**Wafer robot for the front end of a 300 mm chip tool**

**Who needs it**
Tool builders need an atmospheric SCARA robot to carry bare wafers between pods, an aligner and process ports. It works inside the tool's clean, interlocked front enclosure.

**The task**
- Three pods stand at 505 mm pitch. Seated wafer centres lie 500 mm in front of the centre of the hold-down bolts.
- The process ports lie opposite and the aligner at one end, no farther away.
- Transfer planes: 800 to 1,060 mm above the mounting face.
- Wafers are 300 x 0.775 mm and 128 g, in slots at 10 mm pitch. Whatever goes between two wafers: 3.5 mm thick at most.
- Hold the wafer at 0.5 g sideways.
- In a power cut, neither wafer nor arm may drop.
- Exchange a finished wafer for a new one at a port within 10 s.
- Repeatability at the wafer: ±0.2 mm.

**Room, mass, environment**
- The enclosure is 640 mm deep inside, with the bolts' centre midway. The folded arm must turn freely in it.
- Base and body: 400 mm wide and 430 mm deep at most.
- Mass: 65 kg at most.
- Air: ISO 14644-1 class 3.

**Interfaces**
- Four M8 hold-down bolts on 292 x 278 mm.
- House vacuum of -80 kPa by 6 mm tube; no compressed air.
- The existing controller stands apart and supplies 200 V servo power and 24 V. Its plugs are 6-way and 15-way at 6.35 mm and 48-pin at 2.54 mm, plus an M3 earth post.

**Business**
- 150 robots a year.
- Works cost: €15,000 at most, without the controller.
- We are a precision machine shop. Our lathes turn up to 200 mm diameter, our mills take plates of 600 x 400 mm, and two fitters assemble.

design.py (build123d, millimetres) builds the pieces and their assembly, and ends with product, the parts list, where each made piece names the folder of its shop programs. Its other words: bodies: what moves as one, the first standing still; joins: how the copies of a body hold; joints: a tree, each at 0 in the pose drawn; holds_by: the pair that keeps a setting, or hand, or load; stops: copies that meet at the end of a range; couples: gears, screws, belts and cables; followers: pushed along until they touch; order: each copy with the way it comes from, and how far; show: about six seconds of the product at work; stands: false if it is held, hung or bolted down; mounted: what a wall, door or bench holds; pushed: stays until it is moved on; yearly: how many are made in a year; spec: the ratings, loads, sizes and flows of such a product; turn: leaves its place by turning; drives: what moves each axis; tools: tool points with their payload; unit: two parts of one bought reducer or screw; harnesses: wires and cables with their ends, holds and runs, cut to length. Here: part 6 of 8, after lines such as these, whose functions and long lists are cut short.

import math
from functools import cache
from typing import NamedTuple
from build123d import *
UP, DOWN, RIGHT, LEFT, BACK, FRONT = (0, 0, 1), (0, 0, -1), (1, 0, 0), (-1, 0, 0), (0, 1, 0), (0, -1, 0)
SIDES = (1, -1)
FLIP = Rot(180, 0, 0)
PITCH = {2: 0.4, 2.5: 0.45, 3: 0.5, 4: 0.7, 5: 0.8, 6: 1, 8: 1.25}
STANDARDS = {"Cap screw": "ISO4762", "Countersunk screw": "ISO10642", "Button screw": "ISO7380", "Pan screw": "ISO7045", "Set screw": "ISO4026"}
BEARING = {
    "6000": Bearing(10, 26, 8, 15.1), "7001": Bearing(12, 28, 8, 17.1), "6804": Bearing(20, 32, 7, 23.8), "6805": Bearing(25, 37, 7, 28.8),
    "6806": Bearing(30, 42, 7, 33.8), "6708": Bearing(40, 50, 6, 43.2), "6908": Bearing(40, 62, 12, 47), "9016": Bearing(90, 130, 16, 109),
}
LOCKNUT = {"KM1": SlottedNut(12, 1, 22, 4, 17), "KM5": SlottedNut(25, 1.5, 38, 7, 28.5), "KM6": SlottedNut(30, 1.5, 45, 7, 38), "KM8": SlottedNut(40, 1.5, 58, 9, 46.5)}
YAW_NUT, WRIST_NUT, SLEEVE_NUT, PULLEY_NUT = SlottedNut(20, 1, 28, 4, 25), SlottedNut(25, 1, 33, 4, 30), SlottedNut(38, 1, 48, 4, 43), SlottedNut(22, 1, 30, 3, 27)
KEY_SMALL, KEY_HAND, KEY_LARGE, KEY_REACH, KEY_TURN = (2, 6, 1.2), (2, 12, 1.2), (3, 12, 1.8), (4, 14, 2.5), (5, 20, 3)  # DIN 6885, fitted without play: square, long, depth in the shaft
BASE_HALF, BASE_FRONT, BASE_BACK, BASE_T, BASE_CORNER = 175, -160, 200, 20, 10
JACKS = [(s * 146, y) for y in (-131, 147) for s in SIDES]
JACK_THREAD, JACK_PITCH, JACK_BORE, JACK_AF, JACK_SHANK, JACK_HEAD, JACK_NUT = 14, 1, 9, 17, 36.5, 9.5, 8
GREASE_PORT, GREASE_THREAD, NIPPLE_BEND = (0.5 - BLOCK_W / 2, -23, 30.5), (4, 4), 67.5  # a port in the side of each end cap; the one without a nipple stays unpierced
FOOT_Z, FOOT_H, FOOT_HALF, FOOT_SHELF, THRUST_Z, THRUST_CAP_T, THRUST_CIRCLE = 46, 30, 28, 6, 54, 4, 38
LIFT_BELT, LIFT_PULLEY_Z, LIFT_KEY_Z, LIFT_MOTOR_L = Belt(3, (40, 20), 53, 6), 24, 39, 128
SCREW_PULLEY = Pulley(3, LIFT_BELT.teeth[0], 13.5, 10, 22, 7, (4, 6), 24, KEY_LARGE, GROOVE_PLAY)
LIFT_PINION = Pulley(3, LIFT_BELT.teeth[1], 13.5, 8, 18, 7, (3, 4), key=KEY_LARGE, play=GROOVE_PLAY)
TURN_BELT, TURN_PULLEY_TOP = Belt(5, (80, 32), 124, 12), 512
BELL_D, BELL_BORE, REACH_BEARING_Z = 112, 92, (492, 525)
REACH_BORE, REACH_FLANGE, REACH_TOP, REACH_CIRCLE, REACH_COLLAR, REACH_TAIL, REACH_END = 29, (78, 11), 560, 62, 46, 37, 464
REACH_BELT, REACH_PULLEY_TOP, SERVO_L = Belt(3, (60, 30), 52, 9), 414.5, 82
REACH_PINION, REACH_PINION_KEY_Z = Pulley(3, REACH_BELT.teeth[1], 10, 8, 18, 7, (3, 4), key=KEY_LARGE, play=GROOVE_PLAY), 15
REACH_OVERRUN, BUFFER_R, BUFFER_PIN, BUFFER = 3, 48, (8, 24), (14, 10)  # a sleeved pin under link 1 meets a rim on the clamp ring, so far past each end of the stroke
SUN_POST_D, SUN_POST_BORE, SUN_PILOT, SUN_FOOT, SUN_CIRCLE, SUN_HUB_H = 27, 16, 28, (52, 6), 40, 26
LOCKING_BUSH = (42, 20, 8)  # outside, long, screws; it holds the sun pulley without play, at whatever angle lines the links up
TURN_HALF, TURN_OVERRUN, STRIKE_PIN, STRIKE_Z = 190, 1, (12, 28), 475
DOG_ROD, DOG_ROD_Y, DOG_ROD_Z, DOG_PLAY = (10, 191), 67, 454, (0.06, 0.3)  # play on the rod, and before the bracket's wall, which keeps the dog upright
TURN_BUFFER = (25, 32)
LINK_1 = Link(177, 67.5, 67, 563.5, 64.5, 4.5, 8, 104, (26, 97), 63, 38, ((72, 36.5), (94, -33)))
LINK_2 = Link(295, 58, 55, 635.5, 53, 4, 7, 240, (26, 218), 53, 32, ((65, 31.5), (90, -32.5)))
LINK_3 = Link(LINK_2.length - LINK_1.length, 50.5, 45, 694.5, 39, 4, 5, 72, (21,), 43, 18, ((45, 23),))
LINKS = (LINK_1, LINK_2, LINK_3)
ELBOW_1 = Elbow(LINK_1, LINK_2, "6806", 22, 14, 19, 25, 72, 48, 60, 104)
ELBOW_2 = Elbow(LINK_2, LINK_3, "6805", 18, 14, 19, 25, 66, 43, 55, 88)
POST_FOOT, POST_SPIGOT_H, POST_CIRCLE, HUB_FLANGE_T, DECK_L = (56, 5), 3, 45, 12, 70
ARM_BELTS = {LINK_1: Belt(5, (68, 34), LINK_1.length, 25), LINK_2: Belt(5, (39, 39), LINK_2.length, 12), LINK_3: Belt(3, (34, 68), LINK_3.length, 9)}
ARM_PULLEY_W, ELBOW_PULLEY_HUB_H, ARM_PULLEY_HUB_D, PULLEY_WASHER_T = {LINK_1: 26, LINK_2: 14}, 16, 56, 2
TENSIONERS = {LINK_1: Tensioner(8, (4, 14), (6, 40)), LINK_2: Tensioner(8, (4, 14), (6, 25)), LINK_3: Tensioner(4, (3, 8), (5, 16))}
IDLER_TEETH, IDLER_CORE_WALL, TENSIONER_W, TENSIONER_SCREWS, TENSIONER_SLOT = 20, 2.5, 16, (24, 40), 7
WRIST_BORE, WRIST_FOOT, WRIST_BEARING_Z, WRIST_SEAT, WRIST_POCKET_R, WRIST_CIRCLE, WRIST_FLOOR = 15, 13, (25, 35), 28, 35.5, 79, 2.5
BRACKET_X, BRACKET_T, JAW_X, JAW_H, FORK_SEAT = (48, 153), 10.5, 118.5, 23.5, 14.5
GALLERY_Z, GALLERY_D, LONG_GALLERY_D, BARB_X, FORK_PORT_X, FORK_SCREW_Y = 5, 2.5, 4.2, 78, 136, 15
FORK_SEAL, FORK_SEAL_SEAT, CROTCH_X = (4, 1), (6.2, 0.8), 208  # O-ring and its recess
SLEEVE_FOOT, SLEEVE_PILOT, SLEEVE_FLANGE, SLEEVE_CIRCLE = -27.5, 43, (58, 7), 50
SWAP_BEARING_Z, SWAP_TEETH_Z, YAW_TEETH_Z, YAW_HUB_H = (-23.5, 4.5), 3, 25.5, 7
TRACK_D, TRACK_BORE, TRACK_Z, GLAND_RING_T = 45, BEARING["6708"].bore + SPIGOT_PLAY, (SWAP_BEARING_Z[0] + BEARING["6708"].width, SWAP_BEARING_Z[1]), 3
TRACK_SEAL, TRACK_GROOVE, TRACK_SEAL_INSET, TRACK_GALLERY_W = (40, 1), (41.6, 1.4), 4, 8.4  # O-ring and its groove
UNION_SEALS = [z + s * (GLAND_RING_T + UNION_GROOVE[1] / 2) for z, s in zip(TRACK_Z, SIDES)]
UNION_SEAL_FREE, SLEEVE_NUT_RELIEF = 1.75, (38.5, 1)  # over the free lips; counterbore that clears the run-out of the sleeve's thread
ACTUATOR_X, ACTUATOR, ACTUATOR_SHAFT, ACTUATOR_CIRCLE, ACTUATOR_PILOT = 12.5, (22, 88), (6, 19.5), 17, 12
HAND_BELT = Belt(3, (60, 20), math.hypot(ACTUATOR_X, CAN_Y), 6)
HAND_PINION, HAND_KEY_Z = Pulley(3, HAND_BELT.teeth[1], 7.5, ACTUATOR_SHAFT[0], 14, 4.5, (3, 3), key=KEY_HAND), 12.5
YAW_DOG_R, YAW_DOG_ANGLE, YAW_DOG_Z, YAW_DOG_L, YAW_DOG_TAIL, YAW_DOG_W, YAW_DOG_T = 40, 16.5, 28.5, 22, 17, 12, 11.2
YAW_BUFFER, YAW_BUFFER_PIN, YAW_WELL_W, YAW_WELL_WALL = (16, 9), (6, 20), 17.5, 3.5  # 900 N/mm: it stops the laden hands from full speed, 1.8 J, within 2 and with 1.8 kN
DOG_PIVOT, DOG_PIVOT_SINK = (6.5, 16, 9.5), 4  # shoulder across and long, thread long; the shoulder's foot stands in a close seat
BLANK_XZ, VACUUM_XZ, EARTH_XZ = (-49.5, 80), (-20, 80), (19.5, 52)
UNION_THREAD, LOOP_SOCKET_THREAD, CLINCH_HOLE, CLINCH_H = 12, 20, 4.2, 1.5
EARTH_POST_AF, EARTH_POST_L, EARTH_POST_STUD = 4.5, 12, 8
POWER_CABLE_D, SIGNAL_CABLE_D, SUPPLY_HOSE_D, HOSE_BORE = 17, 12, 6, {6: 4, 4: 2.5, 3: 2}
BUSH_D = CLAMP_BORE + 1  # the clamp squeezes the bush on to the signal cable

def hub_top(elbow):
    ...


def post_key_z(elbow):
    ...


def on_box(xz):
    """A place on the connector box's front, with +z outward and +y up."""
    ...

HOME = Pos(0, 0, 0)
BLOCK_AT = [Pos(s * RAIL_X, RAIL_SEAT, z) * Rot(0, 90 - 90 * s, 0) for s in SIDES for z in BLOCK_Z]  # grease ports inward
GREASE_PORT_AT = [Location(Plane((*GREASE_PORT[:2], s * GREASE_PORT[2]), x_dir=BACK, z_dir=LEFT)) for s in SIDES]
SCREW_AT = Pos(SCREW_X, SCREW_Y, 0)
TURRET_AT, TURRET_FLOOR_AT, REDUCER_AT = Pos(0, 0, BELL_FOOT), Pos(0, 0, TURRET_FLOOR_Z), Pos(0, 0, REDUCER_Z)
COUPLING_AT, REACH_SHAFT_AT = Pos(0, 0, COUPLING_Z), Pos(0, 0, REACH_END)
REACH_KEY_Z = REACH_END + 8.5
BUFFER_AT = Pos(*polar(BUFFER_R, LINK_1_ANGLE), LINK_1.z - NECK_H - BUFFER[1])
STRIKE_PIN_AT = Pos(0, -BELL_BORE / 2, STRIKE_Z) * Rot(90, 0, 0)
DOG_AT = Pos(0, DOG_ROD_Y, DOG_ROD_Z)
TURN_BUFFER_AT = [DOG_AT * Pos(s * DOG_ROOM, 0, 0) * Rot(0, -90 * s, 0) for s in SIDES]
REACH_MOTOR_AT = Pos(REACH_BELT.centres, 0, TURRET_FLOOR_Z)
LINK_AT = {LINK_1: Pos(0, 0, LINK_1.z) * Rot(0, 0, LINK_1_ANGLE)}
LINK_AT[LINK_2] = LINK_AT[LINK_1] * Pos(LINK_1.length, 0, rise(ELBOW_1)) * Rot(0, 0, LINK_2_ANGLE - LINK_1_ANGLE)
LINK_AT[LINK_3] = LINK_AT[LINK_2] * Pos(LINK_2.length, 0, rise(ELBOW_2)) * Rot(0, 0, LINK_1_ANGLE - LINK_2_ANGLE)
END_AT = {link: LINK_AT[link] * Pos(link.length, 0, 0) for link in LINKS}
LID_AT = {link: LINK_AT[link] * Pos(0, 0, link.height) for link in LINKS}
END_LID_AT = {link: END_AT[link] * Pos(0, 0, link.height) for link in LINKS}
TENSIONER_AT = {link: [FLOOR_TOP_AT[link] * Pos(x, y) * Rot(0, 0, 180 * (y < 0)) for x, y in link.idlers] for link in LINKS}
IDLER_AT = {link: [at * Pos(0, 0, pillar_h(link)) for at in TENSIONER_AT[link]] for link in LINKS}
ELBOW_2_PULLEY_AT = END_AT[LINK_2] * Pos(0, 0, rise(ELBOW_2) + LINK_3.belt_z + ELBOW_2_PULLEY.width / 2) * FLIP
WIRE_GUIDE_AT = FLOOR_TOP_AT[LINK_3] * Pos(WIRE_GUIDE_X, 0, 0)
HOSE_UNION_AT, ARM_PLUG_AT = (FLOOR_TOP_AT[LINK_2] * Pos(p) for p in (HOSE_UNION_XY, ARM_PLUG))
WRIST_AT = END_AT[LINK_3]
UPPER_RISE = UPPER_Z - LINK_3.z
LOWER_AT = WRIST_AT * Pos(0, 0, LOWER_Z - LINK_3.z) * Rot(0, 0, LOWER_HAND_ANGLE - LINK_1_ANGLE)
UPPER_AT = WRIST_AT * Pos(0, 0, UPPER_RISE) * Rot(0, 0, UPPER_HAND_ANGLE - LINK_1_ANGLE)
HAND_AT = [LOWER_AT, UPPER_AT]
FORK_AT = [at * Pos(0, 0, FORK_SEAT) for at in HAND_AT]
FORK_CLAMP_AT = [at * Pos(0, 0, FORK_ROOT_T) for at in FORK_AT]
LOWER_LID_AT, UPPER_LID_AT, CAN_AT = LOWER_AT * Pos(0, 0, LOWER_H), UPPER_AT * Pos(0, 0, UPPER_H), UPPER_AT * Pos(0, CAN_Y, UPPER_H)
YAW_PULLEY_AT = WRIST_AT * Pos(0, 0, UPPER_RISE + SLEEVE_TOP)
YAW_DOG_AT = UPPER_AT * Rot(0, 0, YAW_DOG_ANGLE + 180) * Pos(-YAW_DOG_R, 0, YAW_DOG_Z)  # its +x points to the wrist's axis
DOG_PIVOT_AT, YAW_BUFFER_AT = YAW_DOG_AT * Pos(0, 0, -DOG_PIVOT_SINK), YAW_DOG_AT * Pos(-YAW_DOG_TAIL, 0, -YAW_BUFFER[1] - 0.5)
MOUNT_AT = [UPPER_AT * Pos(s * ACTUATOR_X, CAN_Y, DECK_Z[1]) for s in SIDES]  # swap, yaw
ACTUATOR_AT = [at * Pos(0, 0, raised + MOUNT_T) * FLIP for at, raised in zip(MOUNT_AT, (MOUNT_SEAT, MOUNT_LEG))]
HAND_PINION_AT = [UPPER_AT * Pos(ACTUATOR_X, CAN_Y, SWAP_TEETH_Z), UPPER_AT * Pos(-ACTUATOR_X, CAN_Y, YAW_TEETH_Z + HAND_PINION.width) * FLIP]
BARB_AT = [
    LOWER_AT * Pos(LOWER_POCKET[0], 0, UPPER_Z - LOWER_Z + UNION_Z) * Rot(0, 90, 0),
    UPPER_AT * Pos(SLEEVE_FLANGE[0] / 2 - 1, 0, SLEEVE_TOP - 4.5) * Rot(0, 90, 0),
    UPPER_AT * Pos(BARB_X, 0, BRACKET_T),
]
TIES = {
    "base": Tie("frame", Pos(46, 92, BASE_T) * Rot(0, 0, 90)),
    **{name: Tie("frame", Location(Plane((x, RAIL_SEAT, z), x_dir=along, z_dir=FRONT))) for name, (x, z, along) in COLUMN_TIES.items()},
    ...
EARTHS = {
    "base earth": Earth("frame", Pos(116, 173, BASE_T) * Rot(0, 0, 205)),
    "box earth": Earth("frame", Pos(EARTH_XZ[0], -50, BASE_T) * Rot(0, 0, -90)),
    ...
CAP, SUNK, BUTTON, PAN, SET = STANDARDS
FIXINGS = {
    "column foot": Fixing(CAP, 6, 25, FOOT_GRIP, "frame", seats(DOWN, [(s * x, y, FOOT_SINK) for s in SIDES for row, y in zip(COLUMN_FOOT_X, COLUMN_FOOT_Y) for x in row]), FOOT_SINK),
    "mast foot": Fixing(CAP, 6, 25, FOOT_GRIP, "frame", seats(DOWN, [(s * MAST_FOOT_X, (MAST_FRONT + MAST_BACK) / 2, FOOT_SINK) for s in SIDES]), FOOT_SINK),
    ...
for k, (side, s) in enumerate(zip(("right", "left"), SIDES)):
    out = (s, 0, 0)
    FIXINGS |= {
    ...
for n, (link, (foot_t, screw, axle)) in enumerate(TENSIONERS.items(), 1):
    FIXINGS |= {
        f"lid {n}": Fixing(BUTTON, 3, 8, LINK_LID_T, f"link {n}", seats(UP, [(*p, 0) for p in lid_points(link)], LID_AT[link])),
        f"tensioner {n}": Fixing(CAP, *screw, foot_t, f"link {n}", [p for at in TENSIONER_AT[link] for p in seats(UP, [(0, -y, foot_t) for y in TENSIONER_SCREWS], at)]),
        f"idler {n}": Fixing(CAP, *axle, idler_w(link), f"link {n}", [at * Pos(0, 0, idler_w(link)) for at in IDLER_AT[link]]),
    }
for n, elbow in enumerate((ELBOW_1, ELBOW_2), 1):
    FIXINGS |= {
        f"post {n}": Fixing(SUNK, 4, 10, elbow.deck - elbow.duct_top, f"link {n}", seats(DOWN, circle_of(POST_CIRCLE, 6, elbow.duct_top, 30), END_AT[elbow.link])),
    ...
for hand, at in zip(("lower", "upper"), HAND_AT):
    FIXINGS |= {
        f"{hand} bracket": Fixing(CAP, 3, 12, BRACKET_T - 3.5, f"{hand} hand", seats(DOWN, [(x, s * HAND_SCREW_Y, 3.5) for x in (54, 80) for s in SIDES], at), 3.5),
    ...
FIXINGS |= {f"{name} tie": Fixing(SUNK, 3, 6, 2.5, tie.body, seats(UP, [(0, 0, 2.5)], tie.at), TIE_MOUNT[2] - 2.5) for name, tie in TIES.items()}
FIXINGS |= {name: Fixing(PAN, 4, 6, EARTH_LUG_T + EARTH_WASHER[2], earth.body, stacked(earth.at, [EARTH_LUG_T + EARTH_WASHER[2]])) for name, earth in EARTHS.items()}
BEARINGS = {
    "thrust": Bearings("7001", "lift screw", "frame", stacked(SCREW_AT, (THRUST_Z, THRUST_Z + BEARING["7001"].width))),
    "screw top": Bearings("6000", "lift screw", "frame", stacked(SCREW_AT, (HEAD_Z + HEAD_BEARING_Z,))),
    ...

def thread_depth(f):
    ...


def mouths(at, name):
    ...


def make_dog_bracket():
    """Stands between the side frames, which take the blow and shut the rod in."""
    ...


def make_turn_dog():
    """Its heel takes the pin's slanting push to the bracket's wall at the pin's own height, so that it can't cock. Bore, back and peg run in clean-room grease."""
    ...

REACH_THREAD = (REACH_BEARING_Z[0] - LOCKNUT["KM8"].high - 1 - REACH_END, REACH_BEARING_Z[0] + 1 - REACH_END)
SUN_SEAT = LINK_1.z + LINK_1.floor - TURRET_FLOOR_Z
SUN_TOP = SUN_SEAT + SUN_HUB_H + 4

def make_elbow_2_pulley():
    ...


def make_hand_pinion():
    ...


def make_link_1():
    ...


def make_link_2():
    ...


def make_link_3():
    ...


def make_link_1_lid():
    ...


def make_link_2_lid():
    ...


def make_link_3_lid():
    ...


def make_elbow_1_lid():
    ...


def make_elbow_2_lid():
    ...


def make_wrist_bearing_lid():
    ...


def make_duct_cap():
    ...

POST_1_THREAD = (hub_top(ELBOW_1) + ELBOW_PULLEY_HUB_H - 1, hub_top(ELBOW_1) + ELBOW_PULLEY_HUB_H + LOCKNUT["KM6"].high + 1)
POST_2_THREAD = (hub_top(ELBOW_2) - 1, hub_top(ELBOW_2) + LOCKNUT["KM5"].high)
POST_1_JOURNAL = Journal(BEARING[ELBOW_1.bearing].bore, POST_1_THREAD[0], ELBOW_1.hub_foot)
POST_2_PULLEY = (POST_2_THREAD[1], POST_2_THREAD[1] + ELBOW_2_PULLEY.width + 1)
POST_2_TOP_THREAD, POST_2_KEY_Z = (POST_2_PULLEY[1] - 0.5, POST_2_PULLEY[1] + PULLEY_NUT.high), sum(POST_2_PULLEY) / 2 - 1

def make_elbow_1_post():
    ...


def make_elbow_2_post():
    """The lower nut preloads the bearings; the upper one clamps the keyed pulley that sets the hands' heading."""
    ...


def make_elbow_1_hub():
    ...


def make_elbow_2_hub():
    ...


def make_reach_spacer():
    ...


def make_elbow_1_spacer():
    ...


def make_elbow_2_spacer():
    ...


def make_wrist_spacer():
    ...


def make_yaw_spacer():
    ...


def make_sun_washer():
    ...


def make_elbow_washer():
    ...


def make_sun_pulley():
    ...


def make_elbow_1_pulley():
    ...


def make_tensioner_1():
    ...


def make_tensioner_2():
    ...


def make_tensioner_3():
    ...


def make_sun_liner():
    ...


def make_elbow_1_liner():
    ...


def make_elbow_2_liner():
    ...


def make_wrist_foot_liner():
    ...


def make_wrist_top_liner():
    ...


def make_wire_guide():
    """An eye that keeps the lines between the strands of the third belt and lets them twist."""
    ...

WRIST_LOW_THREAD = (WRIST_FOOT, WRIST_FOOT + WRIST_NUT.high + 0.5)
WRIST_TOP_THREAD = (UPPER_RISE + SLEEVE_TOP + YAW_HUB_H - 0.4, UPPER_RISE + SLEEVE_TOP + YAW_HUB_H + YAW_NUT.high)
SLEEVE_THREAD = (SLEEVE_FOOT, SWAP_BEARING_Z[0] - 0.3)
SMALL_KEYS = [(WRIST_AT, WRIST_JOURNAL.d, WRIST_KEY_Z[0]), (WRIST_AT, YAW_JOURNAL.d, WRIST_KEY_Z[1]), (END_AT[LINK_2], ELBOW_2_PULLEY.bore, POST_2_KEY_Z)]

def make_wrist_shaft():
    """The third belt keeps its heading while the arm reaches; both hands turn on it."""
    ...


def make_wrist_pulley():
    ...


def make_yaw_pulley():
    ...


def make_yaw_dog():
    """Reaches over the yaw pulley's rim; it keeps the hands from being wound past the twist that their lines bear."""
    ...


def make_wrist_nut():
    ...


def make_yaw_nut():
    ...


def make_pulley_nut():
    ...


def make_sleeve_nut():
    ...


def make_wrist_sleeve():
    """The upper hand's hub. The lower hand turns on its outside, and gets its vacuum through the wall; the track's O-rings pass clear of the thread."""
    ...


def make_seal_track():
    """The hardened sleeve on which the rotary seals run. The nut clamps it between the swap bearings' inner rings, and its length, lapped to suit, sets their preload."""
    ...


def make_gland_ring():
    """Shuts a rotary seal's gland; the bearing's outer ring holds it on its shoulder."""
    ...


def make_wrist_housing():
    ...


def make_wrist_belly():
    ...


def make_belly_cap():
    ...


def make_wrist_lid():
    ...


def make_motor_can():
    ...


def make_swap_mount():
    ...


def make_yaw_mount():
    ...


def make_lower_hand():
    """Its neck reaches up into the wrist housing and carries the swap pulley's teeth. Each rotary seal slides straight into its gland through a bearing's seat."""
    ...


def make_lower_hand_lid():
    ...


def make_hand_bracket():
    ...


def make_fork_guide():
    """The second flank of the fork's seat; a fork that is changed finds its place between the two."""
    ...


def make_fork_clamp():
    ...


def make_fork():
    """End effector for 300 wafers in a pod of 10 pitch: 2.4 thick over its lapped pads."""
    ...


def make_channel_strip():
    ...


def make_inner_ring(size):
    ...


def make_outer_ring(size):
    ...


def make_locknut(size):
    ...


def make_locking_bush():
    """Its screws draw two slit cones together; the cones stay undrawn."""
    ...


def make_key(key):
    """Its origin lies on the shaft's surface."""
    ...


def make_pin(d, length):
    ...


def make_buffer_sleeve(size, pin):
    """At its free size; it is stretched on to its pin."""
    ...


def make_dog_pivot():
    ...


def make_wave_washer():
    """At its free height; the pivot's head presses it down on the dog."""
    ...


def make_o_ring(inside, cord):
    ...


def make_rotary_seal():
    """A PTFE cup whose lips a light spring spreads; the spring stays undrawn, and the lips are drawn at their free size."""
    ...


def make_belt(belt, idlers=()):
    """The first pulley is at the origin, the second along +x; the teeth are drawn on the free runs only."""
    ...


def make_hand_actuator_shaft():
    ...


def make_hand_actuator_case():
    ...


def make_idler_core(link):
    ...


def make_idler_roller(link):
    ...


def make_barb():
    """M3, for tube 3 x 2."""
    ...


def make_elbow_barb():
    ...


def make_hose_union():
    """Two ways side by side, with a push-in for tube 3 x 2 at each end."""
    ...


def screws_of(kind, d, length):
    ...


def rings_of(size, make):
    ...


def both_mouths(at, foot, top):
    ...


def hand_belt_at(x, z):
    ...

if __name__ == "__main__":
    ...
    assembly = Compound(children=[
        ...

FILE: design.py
        BUFFER_AT * make_buffer_sleeve(BUFFER, BUFFER_PIN),  # Buffer sleeve-1
        STRIKE_PIN_AT * make_pin(*STRIKE_PIN),  # Strike pin-1
        DOG_AT * make_dog_bracket(),  # Dog bracket-1
        DOG_AT * Pos(-DOG_ROD[1] / 2, 0, 0) * Rot(0, 90, 0) * make_pin(*DOG_ROD),  # Dog rod-1
        DOG_AT * make_turn_dog(),  # Turn dog-1
        *[at * make_buffer_sleeve(TURN_BUFFER, DOG_ROD) for at in TURN_BUFFER_AT],  # Turn buffer
        YAW_DOG_AT * make_yaw_dog(),  # Yaw dog-1
        YAW_BUFFER_AT * make_pin(*YAW_BUFFER_PIN),  # Yaw buffer pin-1
        YAW_BUFFER_AT * make_buffer_sleeve(YAW_BUFFER, YAW_BUFFER_PIN),  # Yaw buffer-1
        DOG_PIVOT_AT * make_dog_pivot(),  # Dog pivot-1
        YAW_DOG_AT * Pos(0, 0, YAW_DOG_T) * make_wave_washer(),  # Wave washer-1
        Pos(0, 0, REACH_BEARING_Z[0] + BEARING["6908"].width) * make_reach_spacer(),  # Reach spacer-1
        Pos(0, 0, REACH_BEARING_Z[0]) * FLIP * make_locknut("KM8"),  # Locknut KM8-1
        Pos(REACH_TAIL / 2, 0, REACH_KEY_Z) * make_key(KEY_REACH),  # Key 4x14-1
        END_AT[LINK_1] * Pos(POST_1_JOURNAL.d / 2, 0, post_key_z(ELBOW_1)) * make_key(KEY_LARGE),  # Key 3x12-1
        SCREW_AT * Pos(SCREW_PULLEY.bore / 2, 0, LIFT_KEY_Z) * make_key(KEY_LARGE),  # Key 3x12-2
        SCREW_AT * Pos(LIFT_BELT.centres + LIFT_PINION.bore / 2, 0, LIFT_KEY_Z) * make_key(KEY_LARGE),  # Key 3x12-3
        REACH_MOTOR_AT * Pos(REACH_PINION.bore / 2, 0, REACH_PINION_KEY_Z) * make_key(KEY_LARGE),  # Key 3x12-4
        TURRET_FLOOR_AT * Pos(0, 0, SUN_SEAT) * make_sun_washer(),  # Sun washer-1
        TURRET_FLOOR_AT * Pos(0, 0, SUN_SEAT) * make_sun_pulley(),  # Sun pulley-1
        TURRET_FLOOR_AT * Pos(0, 0, SUN_SEAT + SUN_HUB_H - LOCKING_BUSH[1]) * make_locking_bush(),  # Locking bush-1
        LINK_AT[LINK_1] * make_link_1(),  # Link 1-1
        LID_AT[LINK_1] * make_link_1_lid(),  # Link 1 lid-1
        END_LID_AT[LINK_1] * make_elbow_1_lid(),  # Elbow 1 lid-1
        END_AT[LINK_1] * make_elbow_1_post(),  # Elbow 1 post-1
        END_AT[LINK_1] * Pos(0, 0, ELBOW_1.hub_foot + BEARING["6806"].width) * make_elbow_1_spacer(),  # Elbow 1 spacer-1
        END_AT[LINK_1] * Pos(0, 0, hub_top(ELBOW_1)) * make_elbow_washer(),  # Elbow washer-1
        END_AT[LINK_1] * Pos(0, 0, hub_top(ELBOW_1)) * make_elbow_1_pulley(),  # Elbow 1 pulley-1
        END_AT[LINK_1] * Pos(0, 0, hub_top(ELBOW_1) + ELBOW_PULLEY_HUB_H) * make_locknut("KM6"),  # Locknut KM6-1
        LINK_AT[LINK_1] * Pos(0, 0, LINK_1.belt_z) * make_belt(ARM_BELTS[LINK_1], LINK_1.idlers),  # Link 1 belt-1
        *[at * make_tensioner_1() for at in TENSIONER_AT[LINK_1]],  # Tensioner 1
        *[at * make_idler_core(LINK_1) for at in IDLER_AT[LINK_1]],  # Idler 1 core
        *[at * make_idler_roller(LINK_1) for at in IDLER_AT[LINK_1]],  # Idler 1 roller
        LINK_AT[LINK_2] * make_elbow_1_hub(),  # Elbow 1 hub-1
        LINK_AT[LINK_2] * make_link_2(),  # Link 2-1
        LID_AT[LINK_2] * make_link_2_lid(),  # Link 2 lid-1
        END_LID_AT[LINK_2] * make_elbow_2_lid(),  # Elbow 2 lid-1
        END_AT[LINK_2] * make_elbow_2_post(),  # Elbow 2 post-1
        END_AT[LINK_2] * Pos(0, 0, ELBOW_2.hub_foot + BEARING["6805"].width) * make_elbow_2_spacer(),  # Elbow 2 spacer-1
        END_AT[LINK_2] * Pos(0, 0, hub_top(ELBOW_2)) * make_locknut("KM5"),  # Locknut KM5-1
        ELBOW_2_PULLEY_AT * make_elbow_2_pulley(),  # Elbow 2 pulley-1
        END_AT[LINK_2] * Pos(0, 0, POST_2_PULLEY[1]) * make_pulley_nut(),  # Pulley nut-1
        LINK_AT[LINK_2] * Pos(0, 0, LINK_2.belt_z) * make_belt(ARM_BELTS[LINK_2], LINK_2.idlers),  # Link 2 belt-1
        *[at * make_tensioner_2() for at in TENSIONER_AT[LINK_2]],  # Tensioner 2
        *[at * make_idler_core(LINK_2) for at in IDLER_AT[LINK_2]],  # Idler 2 core
        *[at * make_idler_roller(LINK_2) for at in IDLER_AT[LINK_2]],  # Idler 2 roller
        LINK_AT[LINK_3] * make_elbow_2_hub(),  # Elbow 2 hub-1

        LINK_AT[LINK_3] * make_link_3(),  # Link 3-1
        LID_AT[LINK_3] * make_link_3_lid(),  # Link 3 lid-1
        END_LID_AT[LINK_3] * make_wrist_bearing_lid(),  # Wrist bearing lid-1
        LINK_AT[LINK_3] * Pos(0, 0, LINK_3.belt_z) * make_belt(ARM_BELTS[LINK_3], LINK_3.idlers),  # Link 3 belt-1
        *[at * make_tensioner_3() for at in TENSIONER_AT[LINK_3]],  # Tensioner 3
        *[at * make_idler_core(LINK_3) for at in IDLER_AT[LINK_3]],  # Idler 3 core
        *[at * make_idler_roller(LINK_3) for at in IDLER_AT[LINK_3]],  # Idler 3 roller
        WIRE_GUIDE_AT * make_wire_guide(),  # Wire guide-1
        *[at * make_sun_liner() for at in both_mouths(TURRET_FLOOR_AT, -SUN_FOOT[1], SUN_TOP)],  # Sun liner
        *[at * make_elbow_1_liner() for at in both_mouths(END_AT[LINK_1], ELBOW_1.deck - POST_SPIGOT_H, POST_1_THREAD[1])],  # Elbow 1 liner
        *[at * make_elbow_2_liner() for at in both_mouths(END_AT[LINK_2], ELBOW_2.deck - POST_SPIGOT_H, POST_2_TOP_THREAD[1])],  # Elbow 2 liner
        WRIST_AT * Pos(0, 0, WRIST_FOOT) * FLIP * make_wrist_foot_liner(),  # Wrist foot liner-1
        WRIST_AT * Pos(0, 0, WRIST_TOP_THREAD[1]) * make_wrist_top_liner(),  # Wrist top liner-1
        HOSE_UNION_AT * make_hose_union(),  # Hose union-1
        *[END_AT[link] * make_duct_cap() for link in (LINK_1, LINK_2)],  # Duct cap
        WRIST_AT * make_wrist_shaft(),  # Wrist shaft-1
        WRIST_AT * Pos(0, 0, WRIST_BEARING_Z[0] + BEARING["6805"].width) * make_wrist_spacer(),  # Wrist spacer-1
        WRIST_AT * Pos(0, 0, WRIST_FOOT) * make_wrist_pulley(),  # Wrist pulley-1
        WRIST_AT * Pos(0, 0, WRIST_FOOT + WRIST_NUT.high) * FLIP * make_wrist_nut(),  # Wrist nut-1
        *[at * Pos(d / 2, 0, z) * make_key(KEY_SMALL) for at, d, z in SMALL_KEYS],  # Key 2x6
        WRIST_AT * Pos(0, 0, UPPER_RISE + SLEEVE_FOOT + BEARING["6804"].width) * make_yaw_spacer(),  # Yaw spacer-1
        YAW_PULLEY_AT * make_yaw_pulley(),  # Yaw pulley-1
        YAW_PULLEY_AT * Pos(0, 0, YAW_HUB_H) * make_yaw_nut(),  # Yaw nut-1
        UPPER_AT * make_wrist_sleeve(),  # Wrist sleeve-1
        UPPER_AT * Pos(0, 0, SWAP_BEARING_Z[0]) * FLIP * make_sleeve_nut(),  # Sleeve nut-1
        *[UPPER_AT * Pos(0, 0, z) * facing * make_rotary_seal() for z, facing in zip(UNION_SEALS, (FLIP, HOME))],  # Rotary seal
        UPPER_AT * Pos(0, 0, TRACK_Z[0]) * make_seal_track(),  # Seal track-1
        *[UPPER_AT * Pos(0, 0, z + s * TRACK_SEAL_INSET) * make_o_ring(*TRACK_SEAL) for z, s in zip(TRACK_Z, SIDES)],  # Track seal
        *[UPPER_AT * Pos(0, 0, z + s * GLAND_RING_T) * facing * make_gland_ring() for z, s, facing in zip(TRACK_Z, SIDES, (FLIP, HOME))],  # Gland ring
        UPPER_AT * make_wrist_housing(),  # Wrist housing-1
        UPPER_AT * make_wrist_belly(),  # Wrist belly-1
        UPPER_AT * make_belly_cap(),  # Belly cap-1
        UPPER_LID_AT * make_wrist_lid(),  # Wrist lid-1
        CAN_AT * make_motor_can(),  # Motor can-1
        MOUNT_AT[0] * make_swap_mount(),  # Swap mount-1
        MOUNT_AT[1] * make_yaw_mount(),  # Yaw mount-1
        *[at * make_hand_actuator_case() for at in ACTUATOR_AT],  # Hand actuator
        *[at * make_hand_actuator_shaft() for at in ACTUATOR_AT],  # Hand actuator shaft
        *[at * Pos(HAND_PINION.bore / 2, 0, HAND_KEY_Z) * make_key(KEY_HAND) for at in ACTUATOR_AT],  # Key 2x12
        *[at * make_hand_pinion() for at in HAND_PINION_AT],  # Hand pinion
        *[hand_belt_at(s * ACTUATOR_X, z) * make_belt(HAND_BELT) for s, z in zip(SIDES, (SWAP_TEETH_Z, YAW_TEETH_Z))],  # Hand belt
        LOWER_AT * make_lower_hand(),  # Lower hand-1
        LOWER_LID_AT * make_lower_hand_lid(),  # Lower hand lid-1
        *[at * make_barb() for at in BARB_AT],  # Barb
        LOWER_AT * Pos(BARB_X, 0, BRACKET_T) * make_elbow_barb(),  # Elbow barb-1
        *[at * make_hand_bracket() for at in HAND_AT],  # Hand bracket
        *[at * Pos(FORK_PORT_X, 0, -FORK_SEAL_SEAT[1] / 2) * make_o_ring(*FORK_SEAL) for at in FORK_AT],  # Fork seal
        *[at * make_fork() for at in FORK_AT],  # Fork
        *[at * make_channel_strip() for at in FORK_AT],  # Channel strip
        *[at * make_fork_clamp() for at in FORK_CLAMP_AT],  # Fork clamp
        *[at * make_fork_guide() for at in FORK_AT],  # Fork guide
        *rings_of("6000", make_inner_ring),  # Bearing 6000 inner
        *rings_of("6000", make_outer_ring),  # Bearing 6000 outer
        *rings_of("7001", make_inner_ring),  # Bearing 7001 inner
        *rings_of("7001", make_outer_ring),  # Bearing 7001 outer
        *rings_of("6804", make_inner_ring),  # Bearing 6804 inner
        *rings_of("6804", make_outer_ring),  # Bearing 6804 outer
        *rings_of("6805", make_inner_ring),  # Bearing 6805 inner
        *rings_of("6805", make_outer_ring),  # Bearing 6805 outer
        *rings_of("6806", make_inner_ring),  # Bearing 6806 inner
        *rings_of("6806", make_outer_ring),  # Bearing 6806 outer
        *rings_of("6708", make_inner_ring),  # Bearing 6708 inner
        *rings_of("6708", make_outer_ring),  # Bearing 6708 outer
        *rings_of("6908", make_inner_ring),  # Bearing 6908 inner
        *rings_of("6908", make_outer_ring),  # Bearing 6908 outer
        *rings_of("9016", make_inner_ring),  # Bearing 9016 inner
        *rings_of("9016", make_outer_ring),  # Bearing 9016 outer
        *screws_of(BUTTON, 3, 6),  # Button screw M3x6
        *screws_of(BUTTON, 3, 8),  # Button screw M3x8
        *screws_of(CAP, 2, 6),  # Cap screw M2x6
        *screws_of(CAP, 2, 16),  # Cap screw M2x16
        *screws_of(CAP, 2.5, 6),  # Cap screw M2.5x6
        *screws_of(CAP, 3, 6),  # Cap screw M3x6
        *screws_of(CAP, 3, 8),  # Cap screw M3x8
        *screws_of(CAP, 3, 12),  # Cap screw M3x12
        *screws_of(CAP, 3, 20),  # Cap screw M3x20
        *screws_of(CAP, 3, 30),  # Cap screw M3x30
        *screws_of(CAP, 3, 40),  # Cap screw M3x40
        *screws_of(CAP, 3, 50),  # Cap screw M3x50
        *screws_of(CAP, 4, 10),  # Cap screw M4x10
        *screws_of(CAP, 4, 12),  # Cap screw M4x12
        *screws_of(CAP, 4, 14),  # Cap screw M4x14
        *screws_of(CAP, 4, 16),  # Cap screw M4x16
        *screws_of(CAP, 4, 18),  # Cap screw M4x18
        *screws_of(CAP, 4, 20),  # Cap screw M4x20
        *screws_of(CAP, 4, 30),  # Cap screw M4x30
        *screws_of(CAP, 4, 60),  # Cap screw M4x60
        *screws_of(CAP, 5, 14),  # Cap screw M5x14
        *screws_of(CAP, 5, 16),  # Cap screw M5x16
        *screws_of(CAP, 5, 20),  # Cap screw M5x20
        *screws_of(CAP, 5, 30),  # Cap screw M5x30
        *screws_of(CAP, 6, 18),  # Cap screw M6x18
        *screws_of(CAP, 6, 22),  # Cap screw M6x22
        *screws_of(CAP, 6, 25),  # Cap screw M6x25
        *screws_of(CAP, 6, 40),  # Cap screw M6x40
        *screws_of(SUNK, 2, 14),  # Countersunk screw M2x14
        *screws_of(SUNK, 3, 6),  # Countersunk screw M3x6
        *screws_of(SUNK, 3, 8),  # Countersunk screw M3x8
        *screws_of(SUNK, 3, 12),  # Countersunk screw M3x12
        *screws_of(SUNK, 3, 16),  # Countersunk screw M3x16
        *screws_of(SUNK, 4, 10),  # Countersunk screw M4x10
        *screws_of(SUNK, 4, 12),  # Countersunk screw M4x12
        *screws_of(SUNK, 4, 14),  # Countersunk screw M4x14
        *screws_of(SUNK, 4, 16),  # Countersunk screw M4x16
        *screws_of(SUNK, 4, 20),  # Countersunk screw M4x20
        *screws_of(SUNK, 4, 30),  # Countersunk screw M4x30
        *screws_of(SUNK, 5, 16),  # Countersunk screw M5x16
        *screws_of(SUNK, 5, 20),  # Countersunk screw M5x20
        *screws_of(PAN, 3, 6),  # Pan screw M3x6
        *screws_of(PAN, 3, 16),  # Pan screw M3x16
        *screws_of(PAN, 4, 6),  # Pan screw M4x6
        *screws_of(PAN, 4, 10),  # Pan screw M4x10
        *screws_of(SET, 2.5, 3),  # Set screw M2.5x3
        *screws_of(SET, 3, 3),  # Set screw M3x3
        *screws_of(SET, 3, 4),  # Set screw M3x4
        *screws_of(SET, 4, 6),  # Set screw M4x6
        *screws_of(SET, 4, 8),  # Set screw M4x8
        *screws_of(SET, 5, 5),  # Set screw M5x5
    ])


def made(material, finish, *names):
    return {name: {"folder": name.lower().replace(" ", "_"), "material": material, "finish": finish} for name in names}


def bought(what, finish, material, grams, threads=()):
    return {"bought": what, "finish": finish, "material": material, "grams": grams} | ({"threads": list(threads)} if threads else {})


def xyz(at):
    return [round(v, 3) for v in at.position]


def thread(male, d, pitch, z0, z1, at=HOME):
    return {"male": male, "d": d, "pitch": pitch, "from": xyz(at * Pos(0, 0, z0)), "to": xyz(at * Pos(0, 0, z1))}


def threads_for(at, name, count=None):
    f = FIXINGS[name]
    return [thread(False, f.d, PITCH[f.d], 0, -thread_depth(f), mouth) for mouth in mouths(at, name)[:count]]


def bought_belt(length, belt):
    return bought(f"timing belt HTD {length}-{belt.pitch}M-{belt.width}, polyurethane with steel cord", "black rubber", "rubber PU", round(length * belt.width * belt.pitch / 1200))


def copies(piece, *numbers):
    return [f"{piece}-{n}" for n in numbers]


def one(*pieces):
    return [f"{piece}-1" for piece in pieces]


def numbers_in(table, name):
    before = list(table)[: list(table).index(name)]
    first = 1 + sum(len(table[other].seats) for other in before if table[other].piece == table[name].piece)
    return range(first, first + len(table[name].seats))


def screw_names(name):
    return copies(FIXINGS[name].piece, *numbers_in(FIXINGS, name))


def ring_names(name, ring):
    return copies(f"{BEARINGS[name].piece} {ring}", *numbers_in(BEARINGS, name))


def tie_name(name):
    return f"Tie mount-{list(TIES).index(name) + 1}"


def washer_name(name):
    return f"Earth lock washer-{list(EARTHS).index(name) + 1}"


def put(names, way=UP, travel=60):
    return {"put": [names] if isinstance(names, str) else names, "from": list(way), "travel": travel}


def screw_in(*names):
    return [put(screw_names(name), [round(v, 6) for v in FIXINGS[name].seats[0].z_axis.direction], FIXINGS[name].length + FIXINGS[name].sink + 2) for name in names]


def mount_ties(*names):
    return [step for name in names for step in (put(tie_name(name), TIES[name].at.z_axis.direction, 12), *screw_in(f"{name} tie"))]


def earth_steps(*names):
    return [step for name in names for step in (put(washer_name(name), UP, 10), *screw_in(name))]


def seat_bearing(name, k, way, travel=60):
    return put([ring_names(name, ring)[k] for ring in ("inner", "outer")], way, travel)


def lay(belt):
    return {"put": [belt], "in_place": "wound"}  # the belts are endless: each is bent and slipped over its pulleys


def group(name, *steps):
    return {"group": name, "steps": list(steps)}


def start(*names):
    return {"put": list(names)}


def hinge(name, on, moves, at, span=None):
    return {"name": name, "type": "hinge", "on": on, "moves": moves, "at": xyz(at), "axis": list(UP)} | ({"range": list(span)} if span else {})


def belted(follows, drive, wheel, driver, belt, **more):
    return {"follows": follows, "drive": drive, "between": [wheel, driver], "belt": belt, **more}


def carried(belt):
    """A belt that is carried round a standing sun pulley turns its far pulley backwards."""
    return {"planet": True, "ratio": -belt.teeth[0] / belt.teeth[1]}


ANODISED, BRIGHT = "anodised aluminium", "polished stainless steel"
GUIDE = "profile rail guide size 20, 500 long, two sealed blocks, clean-room grease"
BALL_SCREW = "ground ball screw 16 x 10 with flange nut, wipers and a grease nipple on the flange's flat"
LIFT_MOTOR = "AC servo motor 200 V 150 W, 40 square, 24 V spring brake, batteryless multi-turn absolute encoder"
REACH_MOTOR = "AC servo motor 200 V 100 W, 40 square, batteryless multi-turn absolute encoder"
TURN_ACTUATOR = "AC servo actuator 200 V 100 W with strain wave gear size 17, 30:1, batteryless multi-turn absolute encoder"
HAND_ACTUATOR = "brushless servo actuator 24 V 12 W, 22 across, with strain wave gear 50:1, built-in RS-485 drive, batteryless multi-turn absolute encoder"
REDUCER = "hollow-shaft strain wave reducer size 25, 50:1"
IDLER_UNITS = [f"toothed idler HTD {belt.pitch}M, {IDLER_TEETH} teeth, for a belt of {belt.width}, on two sealed ball bearings, bore {TENSIONERS[link].axle[0]}" for link, belt in ARM_BELTS.items()]
IDLERS = {f"idler {n}{'ab'[k]}": (n, f"Idler {n} roller-{k + 1}", at) for n, link in enumerate(LINKS, 1) for k, at in enumerate(IDLER_AT[link])}

PIECES = {
    **made("aluminium 6061-T6", ANODISED, "Base plate", "Rib", "Column", "Mast", "Column lid", "Cover stay", "Foot block", "Thrust cap", "Head block", "Sensor flag", "Nut bracket", "Carriage",
           "Right gusset", "Left gusset", "Side frame", "Back plate", "Body floor", "Top plate", "Grip pocket", "Manifold", "Shoulder flange", "Slew housing", "Turn bracket", "Turret", "Clamp ring",
           "Turret floor", "Link 1 lid", "Link 2 lid", "Link 3 lid", "Elbow 1 lid", "Elbow 2 lid", "Wrist bearing lid", "Tensioner 1", "Tensioner 2", "Tensioner 3",
           "Wrist housing", "Wrist lid", "Motor can", "Swap mount", "Yaw mount", "Lower hand", "Hand bracket", "Fork clamp", "Fork guide", "Dog bracket"),
    **made("aluminium 7075-T6", ANODISED, "Link 1", "Link 2", "Link 3", "Elbow 1 hub", "Elbow 2 hub", "Screw pulley", "Lift pinion", "Turn pinion", "Input pulley", "Reach pinion",
           "Reach coupling", "Sun pulley", "Elbow 1 pulley", "Elbow 2 pulley", "Wrist pulley", "Yaw pulley", "Hand pinion", "Turn dog", "Yaw dog"),
    **made("aluminium 5052-H32", ANODISED, "Right cable cover", "Left cable cover", "Service cover", "Right cover", "Left cover", "Front cover", "Duct cap", "Wrist belly", "Belly cap", "Lower hand lid",
           "Body shelf", "Column shelf", "Belt guard", "Window cover", "Lift belt flange", "Turn belt flange", "Reach belt flange"),
    **made("stainless steel 304", BRIGHT, "Box front", "Box lid", "Cable guard"),
    **made("stainless steel 304", "stainless steel", "Motor nut plate"),
    **made("stainless steel 303", "stainless steel", "Jack screw", "Jack nut", "Sun post", "Reach shaft", "Reach spacer", "Elbow 1 post", "Elbow 2 post", "Elbow 1 spacer", "Elbow 2 spacer",
           "Wrist shaft", "Wrist spacer", "Yaw spacer", "Wrist sleeve", "Wrist nut", "Yaw nut", "Sleeve nut", "Pulley nut", "Sun washer", "Elbow washer", "Gland ring"),
    **made("stainless steel 440C", "stainless steel", "Seal track"),
    **made("acetal (POM)", "white plastic", "Body saddle", "Column saddle", "Cable clamp", "Wire guide", "Sun liner", "Elbow 1 liner", "Elbow 2 liner", "Wrist foot liner", "Wrist top liner"),
    **made("ceramic Al2O3", "#34353b ceramic", "Fork", "Channel strip"),  # black, static-dissipative grade
    **made("FR4", "green plastic", "Interface board", "Junction board"),
    **{f.piece: {"bought": f"{STANDARDS[f.kind]} M{f.d:g}x{f.length:g}", "finish": "stainless steel"} for f in FIXINGS.values()},
    **{f"Bearing {size} {ring}": {"bought": f"BEARING {size}"} for size in ("6000", "6804", "6805") for ring in ("inner", "outer")},
    **{f"Bearing {size} {ring}": bought(what, "steel", "bearing steel 100Cr6", round(grams * share)) for ring, share in (("inner", 0.4), ("outer", 0.6)) for size, what, grams in (
        ("7001", "angular contact ball bearing 7001, 12 x 28 x 8, sealed", 22), ("6806", "ball bearing 6806, 30 x 42 x 7, sealed", 25),
        ("6708", "thin-section ball bearing 6708, 40 x 50 x 6, sealed", 23), ("6908", "ball bearing 6908, 40 x 62 x 12, sealed", 110),
        ("9016", "crossed roller bearing 90 x 130 x 16, sealed", 750))},
    **{f"Locknut {size}": bought(f"bearing locknut {size}, M{LOCKNUT[size].d} x {LOCKNUT[size].pitch}", "steel", "steel C45", grams, [thread(False, *LOCKNUT[size][:2], 0, LOCKNUT[size].high)])
       for size, grams in (("KM1", 7), ("KM5", 28), ("KM6", 40), ("KM8", 82))},
    "Dowel": {"bought": "ISO2338 6x20"},
    "Locking bush": bought("keyless locking bush 25 x 42 x 20, two clamping cones, eight M3 screws, 100 N m", "nickel", "steel C45", 135),
    "Strike pin": bought("hardened dowel pin ISO 8734 12 x 28", "steel", "bearing steel 100Cr6", 25),
    "Dog rod": bought("hardened and ground shaft 10 h6, cut to 191", "steel", "hardened shaft steel", 118),
    "Turn buffer": bought("urethane tube spring 25 x 32 for a rod of 10, 80 Shore A, 2 kN at 11 of travel", "black rubber", "rubber PU", 15),
    "Yaw buffer pin": bought("hardened dowel pin ISO 8734 6 x 20", "steel", "bearing steel 100Cr6", 4.4),
    "Yaw buffer": bought("urethane buffer sleeve 16 x 9 for a pin of 6, 90 Shore A", "black rubber", "rubber PU", 1.8),
    "Buffer pin": bought("hardened dowel pin ISO 8734 8 x 24", "steel", "bearing steel 100Cr6", 9.4),
    "Buffer sleeve": bought("urethane buffer sleeve 14 x 10 for a pin of 8, 90 Shore A", "black rubber", "rubber PU", 1.3),
    "Earth nut": {"bought": "CLINCH M3"},
    "Earth post": bought("hexagon stand-off M3 x 12, stud and thread", "stainless steel", "stainless steel 303", 1.5,
                         [thread(True, 3, PITCH[3], 0, -EARTH_POST_STUD), *threads_for(on_box(EARTH_XZ), "panel earth")]),
    "Earth lock washer": bought("serrated lock washer DIN 6798 A 4.3", "stainless steel", "stainless spring steel 301", 0.1),
    "Latch block": bought("connector latch block with M2.5 stud", "nickel", "zinc", 0.6, [thread(True, 2.5, PITCH[2.5], 0, -5)]),
    "Latch nut": {"bought": "ISO4032 M2.5"},
    "Lug nut": {"bought": "ISO4032 M3"},
    "Dog pivot": bought("shoulder screw ISO 7379 6.5 x 16, M5, class 12.9", "nickel", "alloy steel 42CrMo4", 7.5, [thread(True, 5, PITCH[5], 0, -DOG_PIVOT[2])]),
    "Wave washer": bought("curved spring washer DIN 137 A 7", "stainless steel", "stainless spring steel 301", 0.25) | {"flexible": True},
    "Fork seal": {"bought": "ORING 4x1", "material": "rubber FKM"},
    "Track seal": {"bought": "ORING 40x1", "material": "rubber FKM"},
    "Rotary seal": bought("spring-energised PTFE rotary seal 45 x 47.9 x 2.1, light spring", "black plastic", "PTFE", 0.7) | {"flexible": True},
    "Key 5x20": bought("parallel key DIN 6885 A 5 x 5 x 20", "steel", "steel C45", 3.7),
    "Key 4x14": bought("parallel key DIN 6885 A 4 x 4 x 14", "steel", "steel C45", 1.7),
    "Key 3x12": bought("parallel key DIN 6885 A 3 x 3 x 12", "steel", "steel C45", 0.8),
    "Key 2x12": bought("parallel key DIN 6885 A 2 x 2 x 12", "steel", "steel C45", 0.4),
    "Key 2x6": bought("parallel key DIN 6885 A 2 x 2 x 6", "steel", "steel C45", 0.2),
    "Board spacer": bought("nickel-plated brass spacer 6 x 3.2 x 8", "nickel", "brass C360", 1.4),
    "Rail": bought(GUIDE, "steel", "bearing steel 100Cr6", 1100),
    "Rail block": bought(GUIDE, "steel", "bearing steel 100Cr6", 280,
                         threads_for(BLOCK_AT[0], "block", 4) + [thread(False, GREASE_THREAD[0], PITCH[4], 0, -GREASE_THREAD[1] - 1.5, at) for at in GREASE_PORT_AT]),
    "Grease nipple": bought("angled grease nipple M4, 67.5 degrees", "stainless steel", "stainless steel 303", 1.3, [thread(True, GREASE_THREAD[0], PITCH[4], 0, -GREASE_THREAD[1])]),
    "Ball screw": bought(BALL_SCREW, "steel", "hardened shaft steel", 700, [thread(True, 12, 1, FOOT_Z, THRUST_Z + 1)]),
    "Ball nut": bought(BALL_SCREW, "steel", "bearing steel 100Cr6", 230),
    "Circlip": bought("circlip DIN 471 10 x 1", "steel", "spring steel", 0.4) | {"flexible": True},
    "Lift motor": bought(LIFT_MOTOR, "black paint", "aluminium A380", 800),
    "Lift motor shaft": bought(LIFT_MOTOR, "steel", "steel C45", 20),
    "Reach motor": bought(REACH_MOTOR, "black paint", "aluminium A380", 430),
    "Reach motor shaft": bought(REACH_MOTOR, "steel", "steel C45", 20),
    "Turn actuator": bought(TURN_ACTUATOR, "black paint", "aluminium A380", 1150),
    "Turn actuator shaft": bought(TURN_ACTUATOR, "steel", "steel C45", 75),
    "Hand actuator": bought(HAND_ACTUATOR, "black paint", "aluminium 6061-T6", 130, threads_for(ACTUATOR_AT[0], "swap actuator")),
    "Hand actuator shaft": bought(HAND_ACTUATOR, "steel", "steel C45", 6),
    "Reducer case": bought(REDUCER, "steel", "steel C45", 650),
    "Reducer output": bought(REDUCER, "steel", "steel C45", 600, threads_for(COUPLING_AT, "coupling")),
    "Reducer input": bought(REDUCER, "steel", "steel C45", 220),
    **{f"Idler {n} core": bought(IDLER_UNITS[n - 1], "steel", "bearing steel 100Cr6", grams) for n, grams in enumerate((14, 7, 5), 1)},
    **{f"Idler {n} roller": bought(IDLER_UNITS[n - 1], "aluminium", "aluminium 6061-T6", grams) for n, grams in enumerate((42, 22, 5), 1)},
    "Lift belt": bought_belt(198, LIFT_BELT),
    "Turn belt": bought_belt(540, TURN_BELT),
    "Reach belt": bought_belt(243, REACH_BELT),
    "Link 1 belt": bought_belt(615, ARM_BELTS[LINK_1]),
    "Link 2 belt": bought_belt(790, ARM_BELTS[LINK_2]),
    "Link 3 belt": bought_belt(393, ARM_BELTS[LINK_3]),
    "Hand belt": bought_belt(252, HAND_BELT),
    "Lower bumper": bought("urethane bumper 16 x 20, 95 Shore A, with M4 stud", "black rubber", "rubber PU", 6, [thread(True, 4, 0.7, 0, -7)]),
    "Upper bumper": bought("urethane bumper 16 x 13, 95 Shore A, with M4 stud", "black rubber", "rubber PU", 4, [thread(True, 4, 0.7, 0, -7)]),
    "Lift sensor": bought("slotted photo sensor 24 V 15 mA, slot 5", "black plastic", "PBT-GF30", 3),
    "Vacuum sensor": bought("digital vacuum switch 24 V 40 mA, 0 to -101 kPa, in snap-in panel adapter", "#1c1a2a plastic", "PBT-GF30", 45),
    "Sensor cover": bought("clear front cover for a panel vacuum switch", "clear", "PC", 4),
    "Fan": bought("fan 60 x 25, 24 V 2 W", "black plastic", "PBT-GF30", 60),
    "Vacuum valve": bought("latching 3/2 solenoid valve for vacuum, 10 wide, 24 V 1 W", "light grey plastic", "PBT-GF30", 15),
    "Supply fitting": bought("push-in fitting M5 for tube 6 x 4", "nickel", "brass C360", 4, [thread(True, 5, 0.8, 0, -4)]),
    "Outlet fitting": bought("push-in fitting M5 for tube 4 x 2.5", "nickel", "brass C360", 3, [thread(True, 5, 0.8, 0, -4)]),
    "Vacuum filter": bought("in-line vacuum filter 10 um, M5 to push-in for tube 3 x 2", "white plastic", "PC", 4, [thread(True, 5, 0.8, 0, -4)]),
    "Vent breather": bought("breather M5 with a sintered stainless disc", "stainless steel", "stainless steel 303", 1.8, [thread(True, 5, 0.8, 0, -4)]),
    "Grommet": bought("rubber grommet 11 / 8 for a wall of 12", "black rubber", "rubber EPDM", 1),
    "Tie mount": bought("cable tie saddle for an M3 screw", "white plastic", "PA6", 0.5),
    "Cable bush": bought(f"split rubber bush {BUSH_D} / {SIGNAL_CABLE_D}", "black rubber", "rubber EPDM", 5),
    "Barb": bought("barb fitting M3 for tube 3 x 2", "stainless steel", "stainless steel 303", 0.7, [thread(True, 3, 0.5, 0, -3)]),
    "Elbow barb": bought("elbow barb fitting M3 for tube 3 x 2", "stainless steel", "stainless steel 303", 2, [thread(True, 3, 0.5, 0, -3)]),
    "Hose union": bought("twin push-in union for tubes 3 x 2, two holes for M3", "light grey plastic", "PBT-GF30", 4),
    "Vacuum union": bought("push-in bulkhead union for tube 6 x 4, M12 x 1", "nickel", "brass C360", 16, [thread(True, UNION_THREAD, 1, 0, -14)]),
    "Union nut": bought("panel nut M12 x 1", "nickel", "brass C360", 2, [thread(False, UNION_THREAD, 1, 0, -3.5)]),
    "Power loop socket": bought("M23 power receptacle 4+3+PE, 800 V and 300 V crimp contacts, leading earth bonded to the shell, one hole M20 x 1.5", "nickel", "zinc", 55,
                                [thread(True, LOOP_SOCKET_THREAD, 1.5, 0, -9)]),
    "Loop socket": bought("M23 signal receptacle, 19 poles, one hole M20 x 1.5", "nickel", "zinc", 45, [thread(True, LOOP_SOCKET_THREAD, 1.5, 0, -9)]),
    "Socket nut": bought("panel nut M20 x 1.5", "nickel", "brass C360", 4, [thread(False, LOOP_SOCKET_THREAD, 1.5, 0, -3.5)]),
    "Blanking plug": bought("snap-in blanking plug for a 12 hole", "black plastic", "PA6", 0.4),
    "Signal socket": bought("panel connector, 48 pins at 2.54, 3 A", "black plastic", "PBT-GF30", 14),
    "Lift power socket": bought("snap-in panel connector, 6 ways at 6.35, 600 V 12 A", "white plastic", "PA6", 8),
    "Arm power socket": bought("snap-in panel connector, 15 ways at 6.35, 600 V 9 A", "white plastic", "PA6", 18),
}
for name, planned in {
    "Base plate": [thread(False, JACK_THREAD, JACK_PITCH, BASE_T, 0, Pos(xy)) for xy in JACKS],
    "Jack screw": [thread(True, JACK_THREAD, JACK_PITCH, 0, JACK_SHANK - 2)],
    "Jack nut": [thread(False, JACK_THREAD, JACK_PITCH, 0, JACK_NUT)],
    "Reach shaft": [thread(True, *LOCKNUT["KM8"][:2], *REACH_THREAD)],
    "Elbow 1 post": [thread(True, *LOCKNUT["KM6"][:2], *POST_1_THREAD)],
    "Elbow 2 post": [thread(True, *LOCKNUT["KM5"][:2], *POST_2_THREAD), thread(True, *PULLEY_NUT[:2], *POST_2_TOP_THREAD)],
    "Wrist shaft": [thread(True, *WRIST_NUT[:2], *WRIST_LOW_THREAD), thread(True, *YAW_NUT[:2], *WRIST_TOP_THREAD)],
    "Wrist sleeve": [thread(True, *SLEEVE_NUT[:2], *SLEEVE_THREAD)],
    **{name: [thread(False, nut.d, nut.pitch, 0, nut.high)] for name, nut in (("Wrist nut", WRIST_NUT), ("Yaw nut", YAW_NUT), ("Pulley nut", PULLEY_NUT))},
    "Sleeve nut": [thread(False, *SLEEVE_NUT[:2], SLEEVE_NUT_RELIEF[1], SLEEVE_NUT.high)],
}.items():
    PIECES[name]["threads"] = planned

BODIES = {
    "frame": one("Base plate"),
    "lift screw": one("Ball screw", "Circlip", "Locknut KM1", "Screw pulley", "Lift belt flange") + ["Key 3x12-2"],
    "lift rotor": one("Lift motor shaft", "Lift pinion") + ["Key 3x12-3"],

    "body": one("Ball nut", "Nut bracket", "Carriage", "Right gusset", "Left gusset", "Sensor flag", "Back plate", "Body floor", "Top plate", "Right cover", "Left cover", "Front cover",
                "Fan", "Manifold", "Junction board", "Shoulder flange", "Slew housing", "Turn bracket", "Turn actuator", "Turn belt", "Supply fitting", "Cable bush")
    + one("Power loop socket", "Loop socket") + copies("Socket nut", 1, 3) + ["Vacuum union-2", "Union nut-2"]
    + [c for piece in ("Cable guard", "Side frame", "Grip pocket", "Vacuum sensor", "Sensor cover", "Vacuum valve", "Outlet fitting", "Body saddle", "Cable clamp", "Body shelf",
                       "Window cover", "Vacuum filter", "Vent breather", "Turn buffer") for c in copies(piece, 1, 2)]
    + [c for piece in ("Rail block", "Grease nipple", "Board spacer", "Grommet") for c in copies(piece, 1, 2, 3, 4)]
    + one("Dog bracket", "Dog rod") + copies("Dowel", 3, 4, 5, 6),
    "turn dog": one("Turn dog"),
    "turn rotor": one("Turn actuator shaft", "Key 5x20", "Turn pinion", "Turn belt flange"),
    "turret": one("Turret", "Clamp ring", "Turret floor", "Sun post", "Reducer case", "Reach motor", "Reach belt", "Sun washer", "Sun pulley", "Locking bush", "Strike pin")
    + ["Motor nut plate-2"],
    "reach input": one("Reducer input", "Input pulley", "Reach belt flange"),
    "reach rotor": one("Reach motor shaft", "Reach pinion") + ["Key 3x12-4"],
    "link 1": one("Link 1", "Reducer output", "Reach coupling", "Reach shaft", "Reach spacer", "Locknut KM8", "Link 1 lid", "Elbow 1 lid", "Elbow 1 post", "Elbow 1 spacer",
                  "Elbow washer", "Elbow 1 pulley", "Locknut KM6", "Link 1 belt", "Duct cap", "Buffer pin", "Buffer sleeve", "Key 4x14", "Key 3x12"),
    "link 2": one("Link 2", "Elbow 1 hub", "Link 2 lid", "Elbow 2 lid", "Elbow 2 post", "Elbow 2 spacer", "Elbow 2 pulley", "Link 2 belt", "Locknut KM5", "Pulley nut", "Hose union")
    + ["Duct cap-2", "Key 2x6-3"],
    "link 3": one("Link 3", "Elbow 2 hub", "Link 3 lid", "Wrist bearing lid", "Link 3 belt", "Wire guide"),
    **{name: [roller] for name, (_, roller, _) in IDLERS.items()},
    "wrist shaft": one("Wrist shaft", "Wrist spacer", "Wrist pulley", "Wrist nut", "Yaw spacer", "Yaw pulley", "Yaw nut") + copies("Key 2x6", 1, 2),
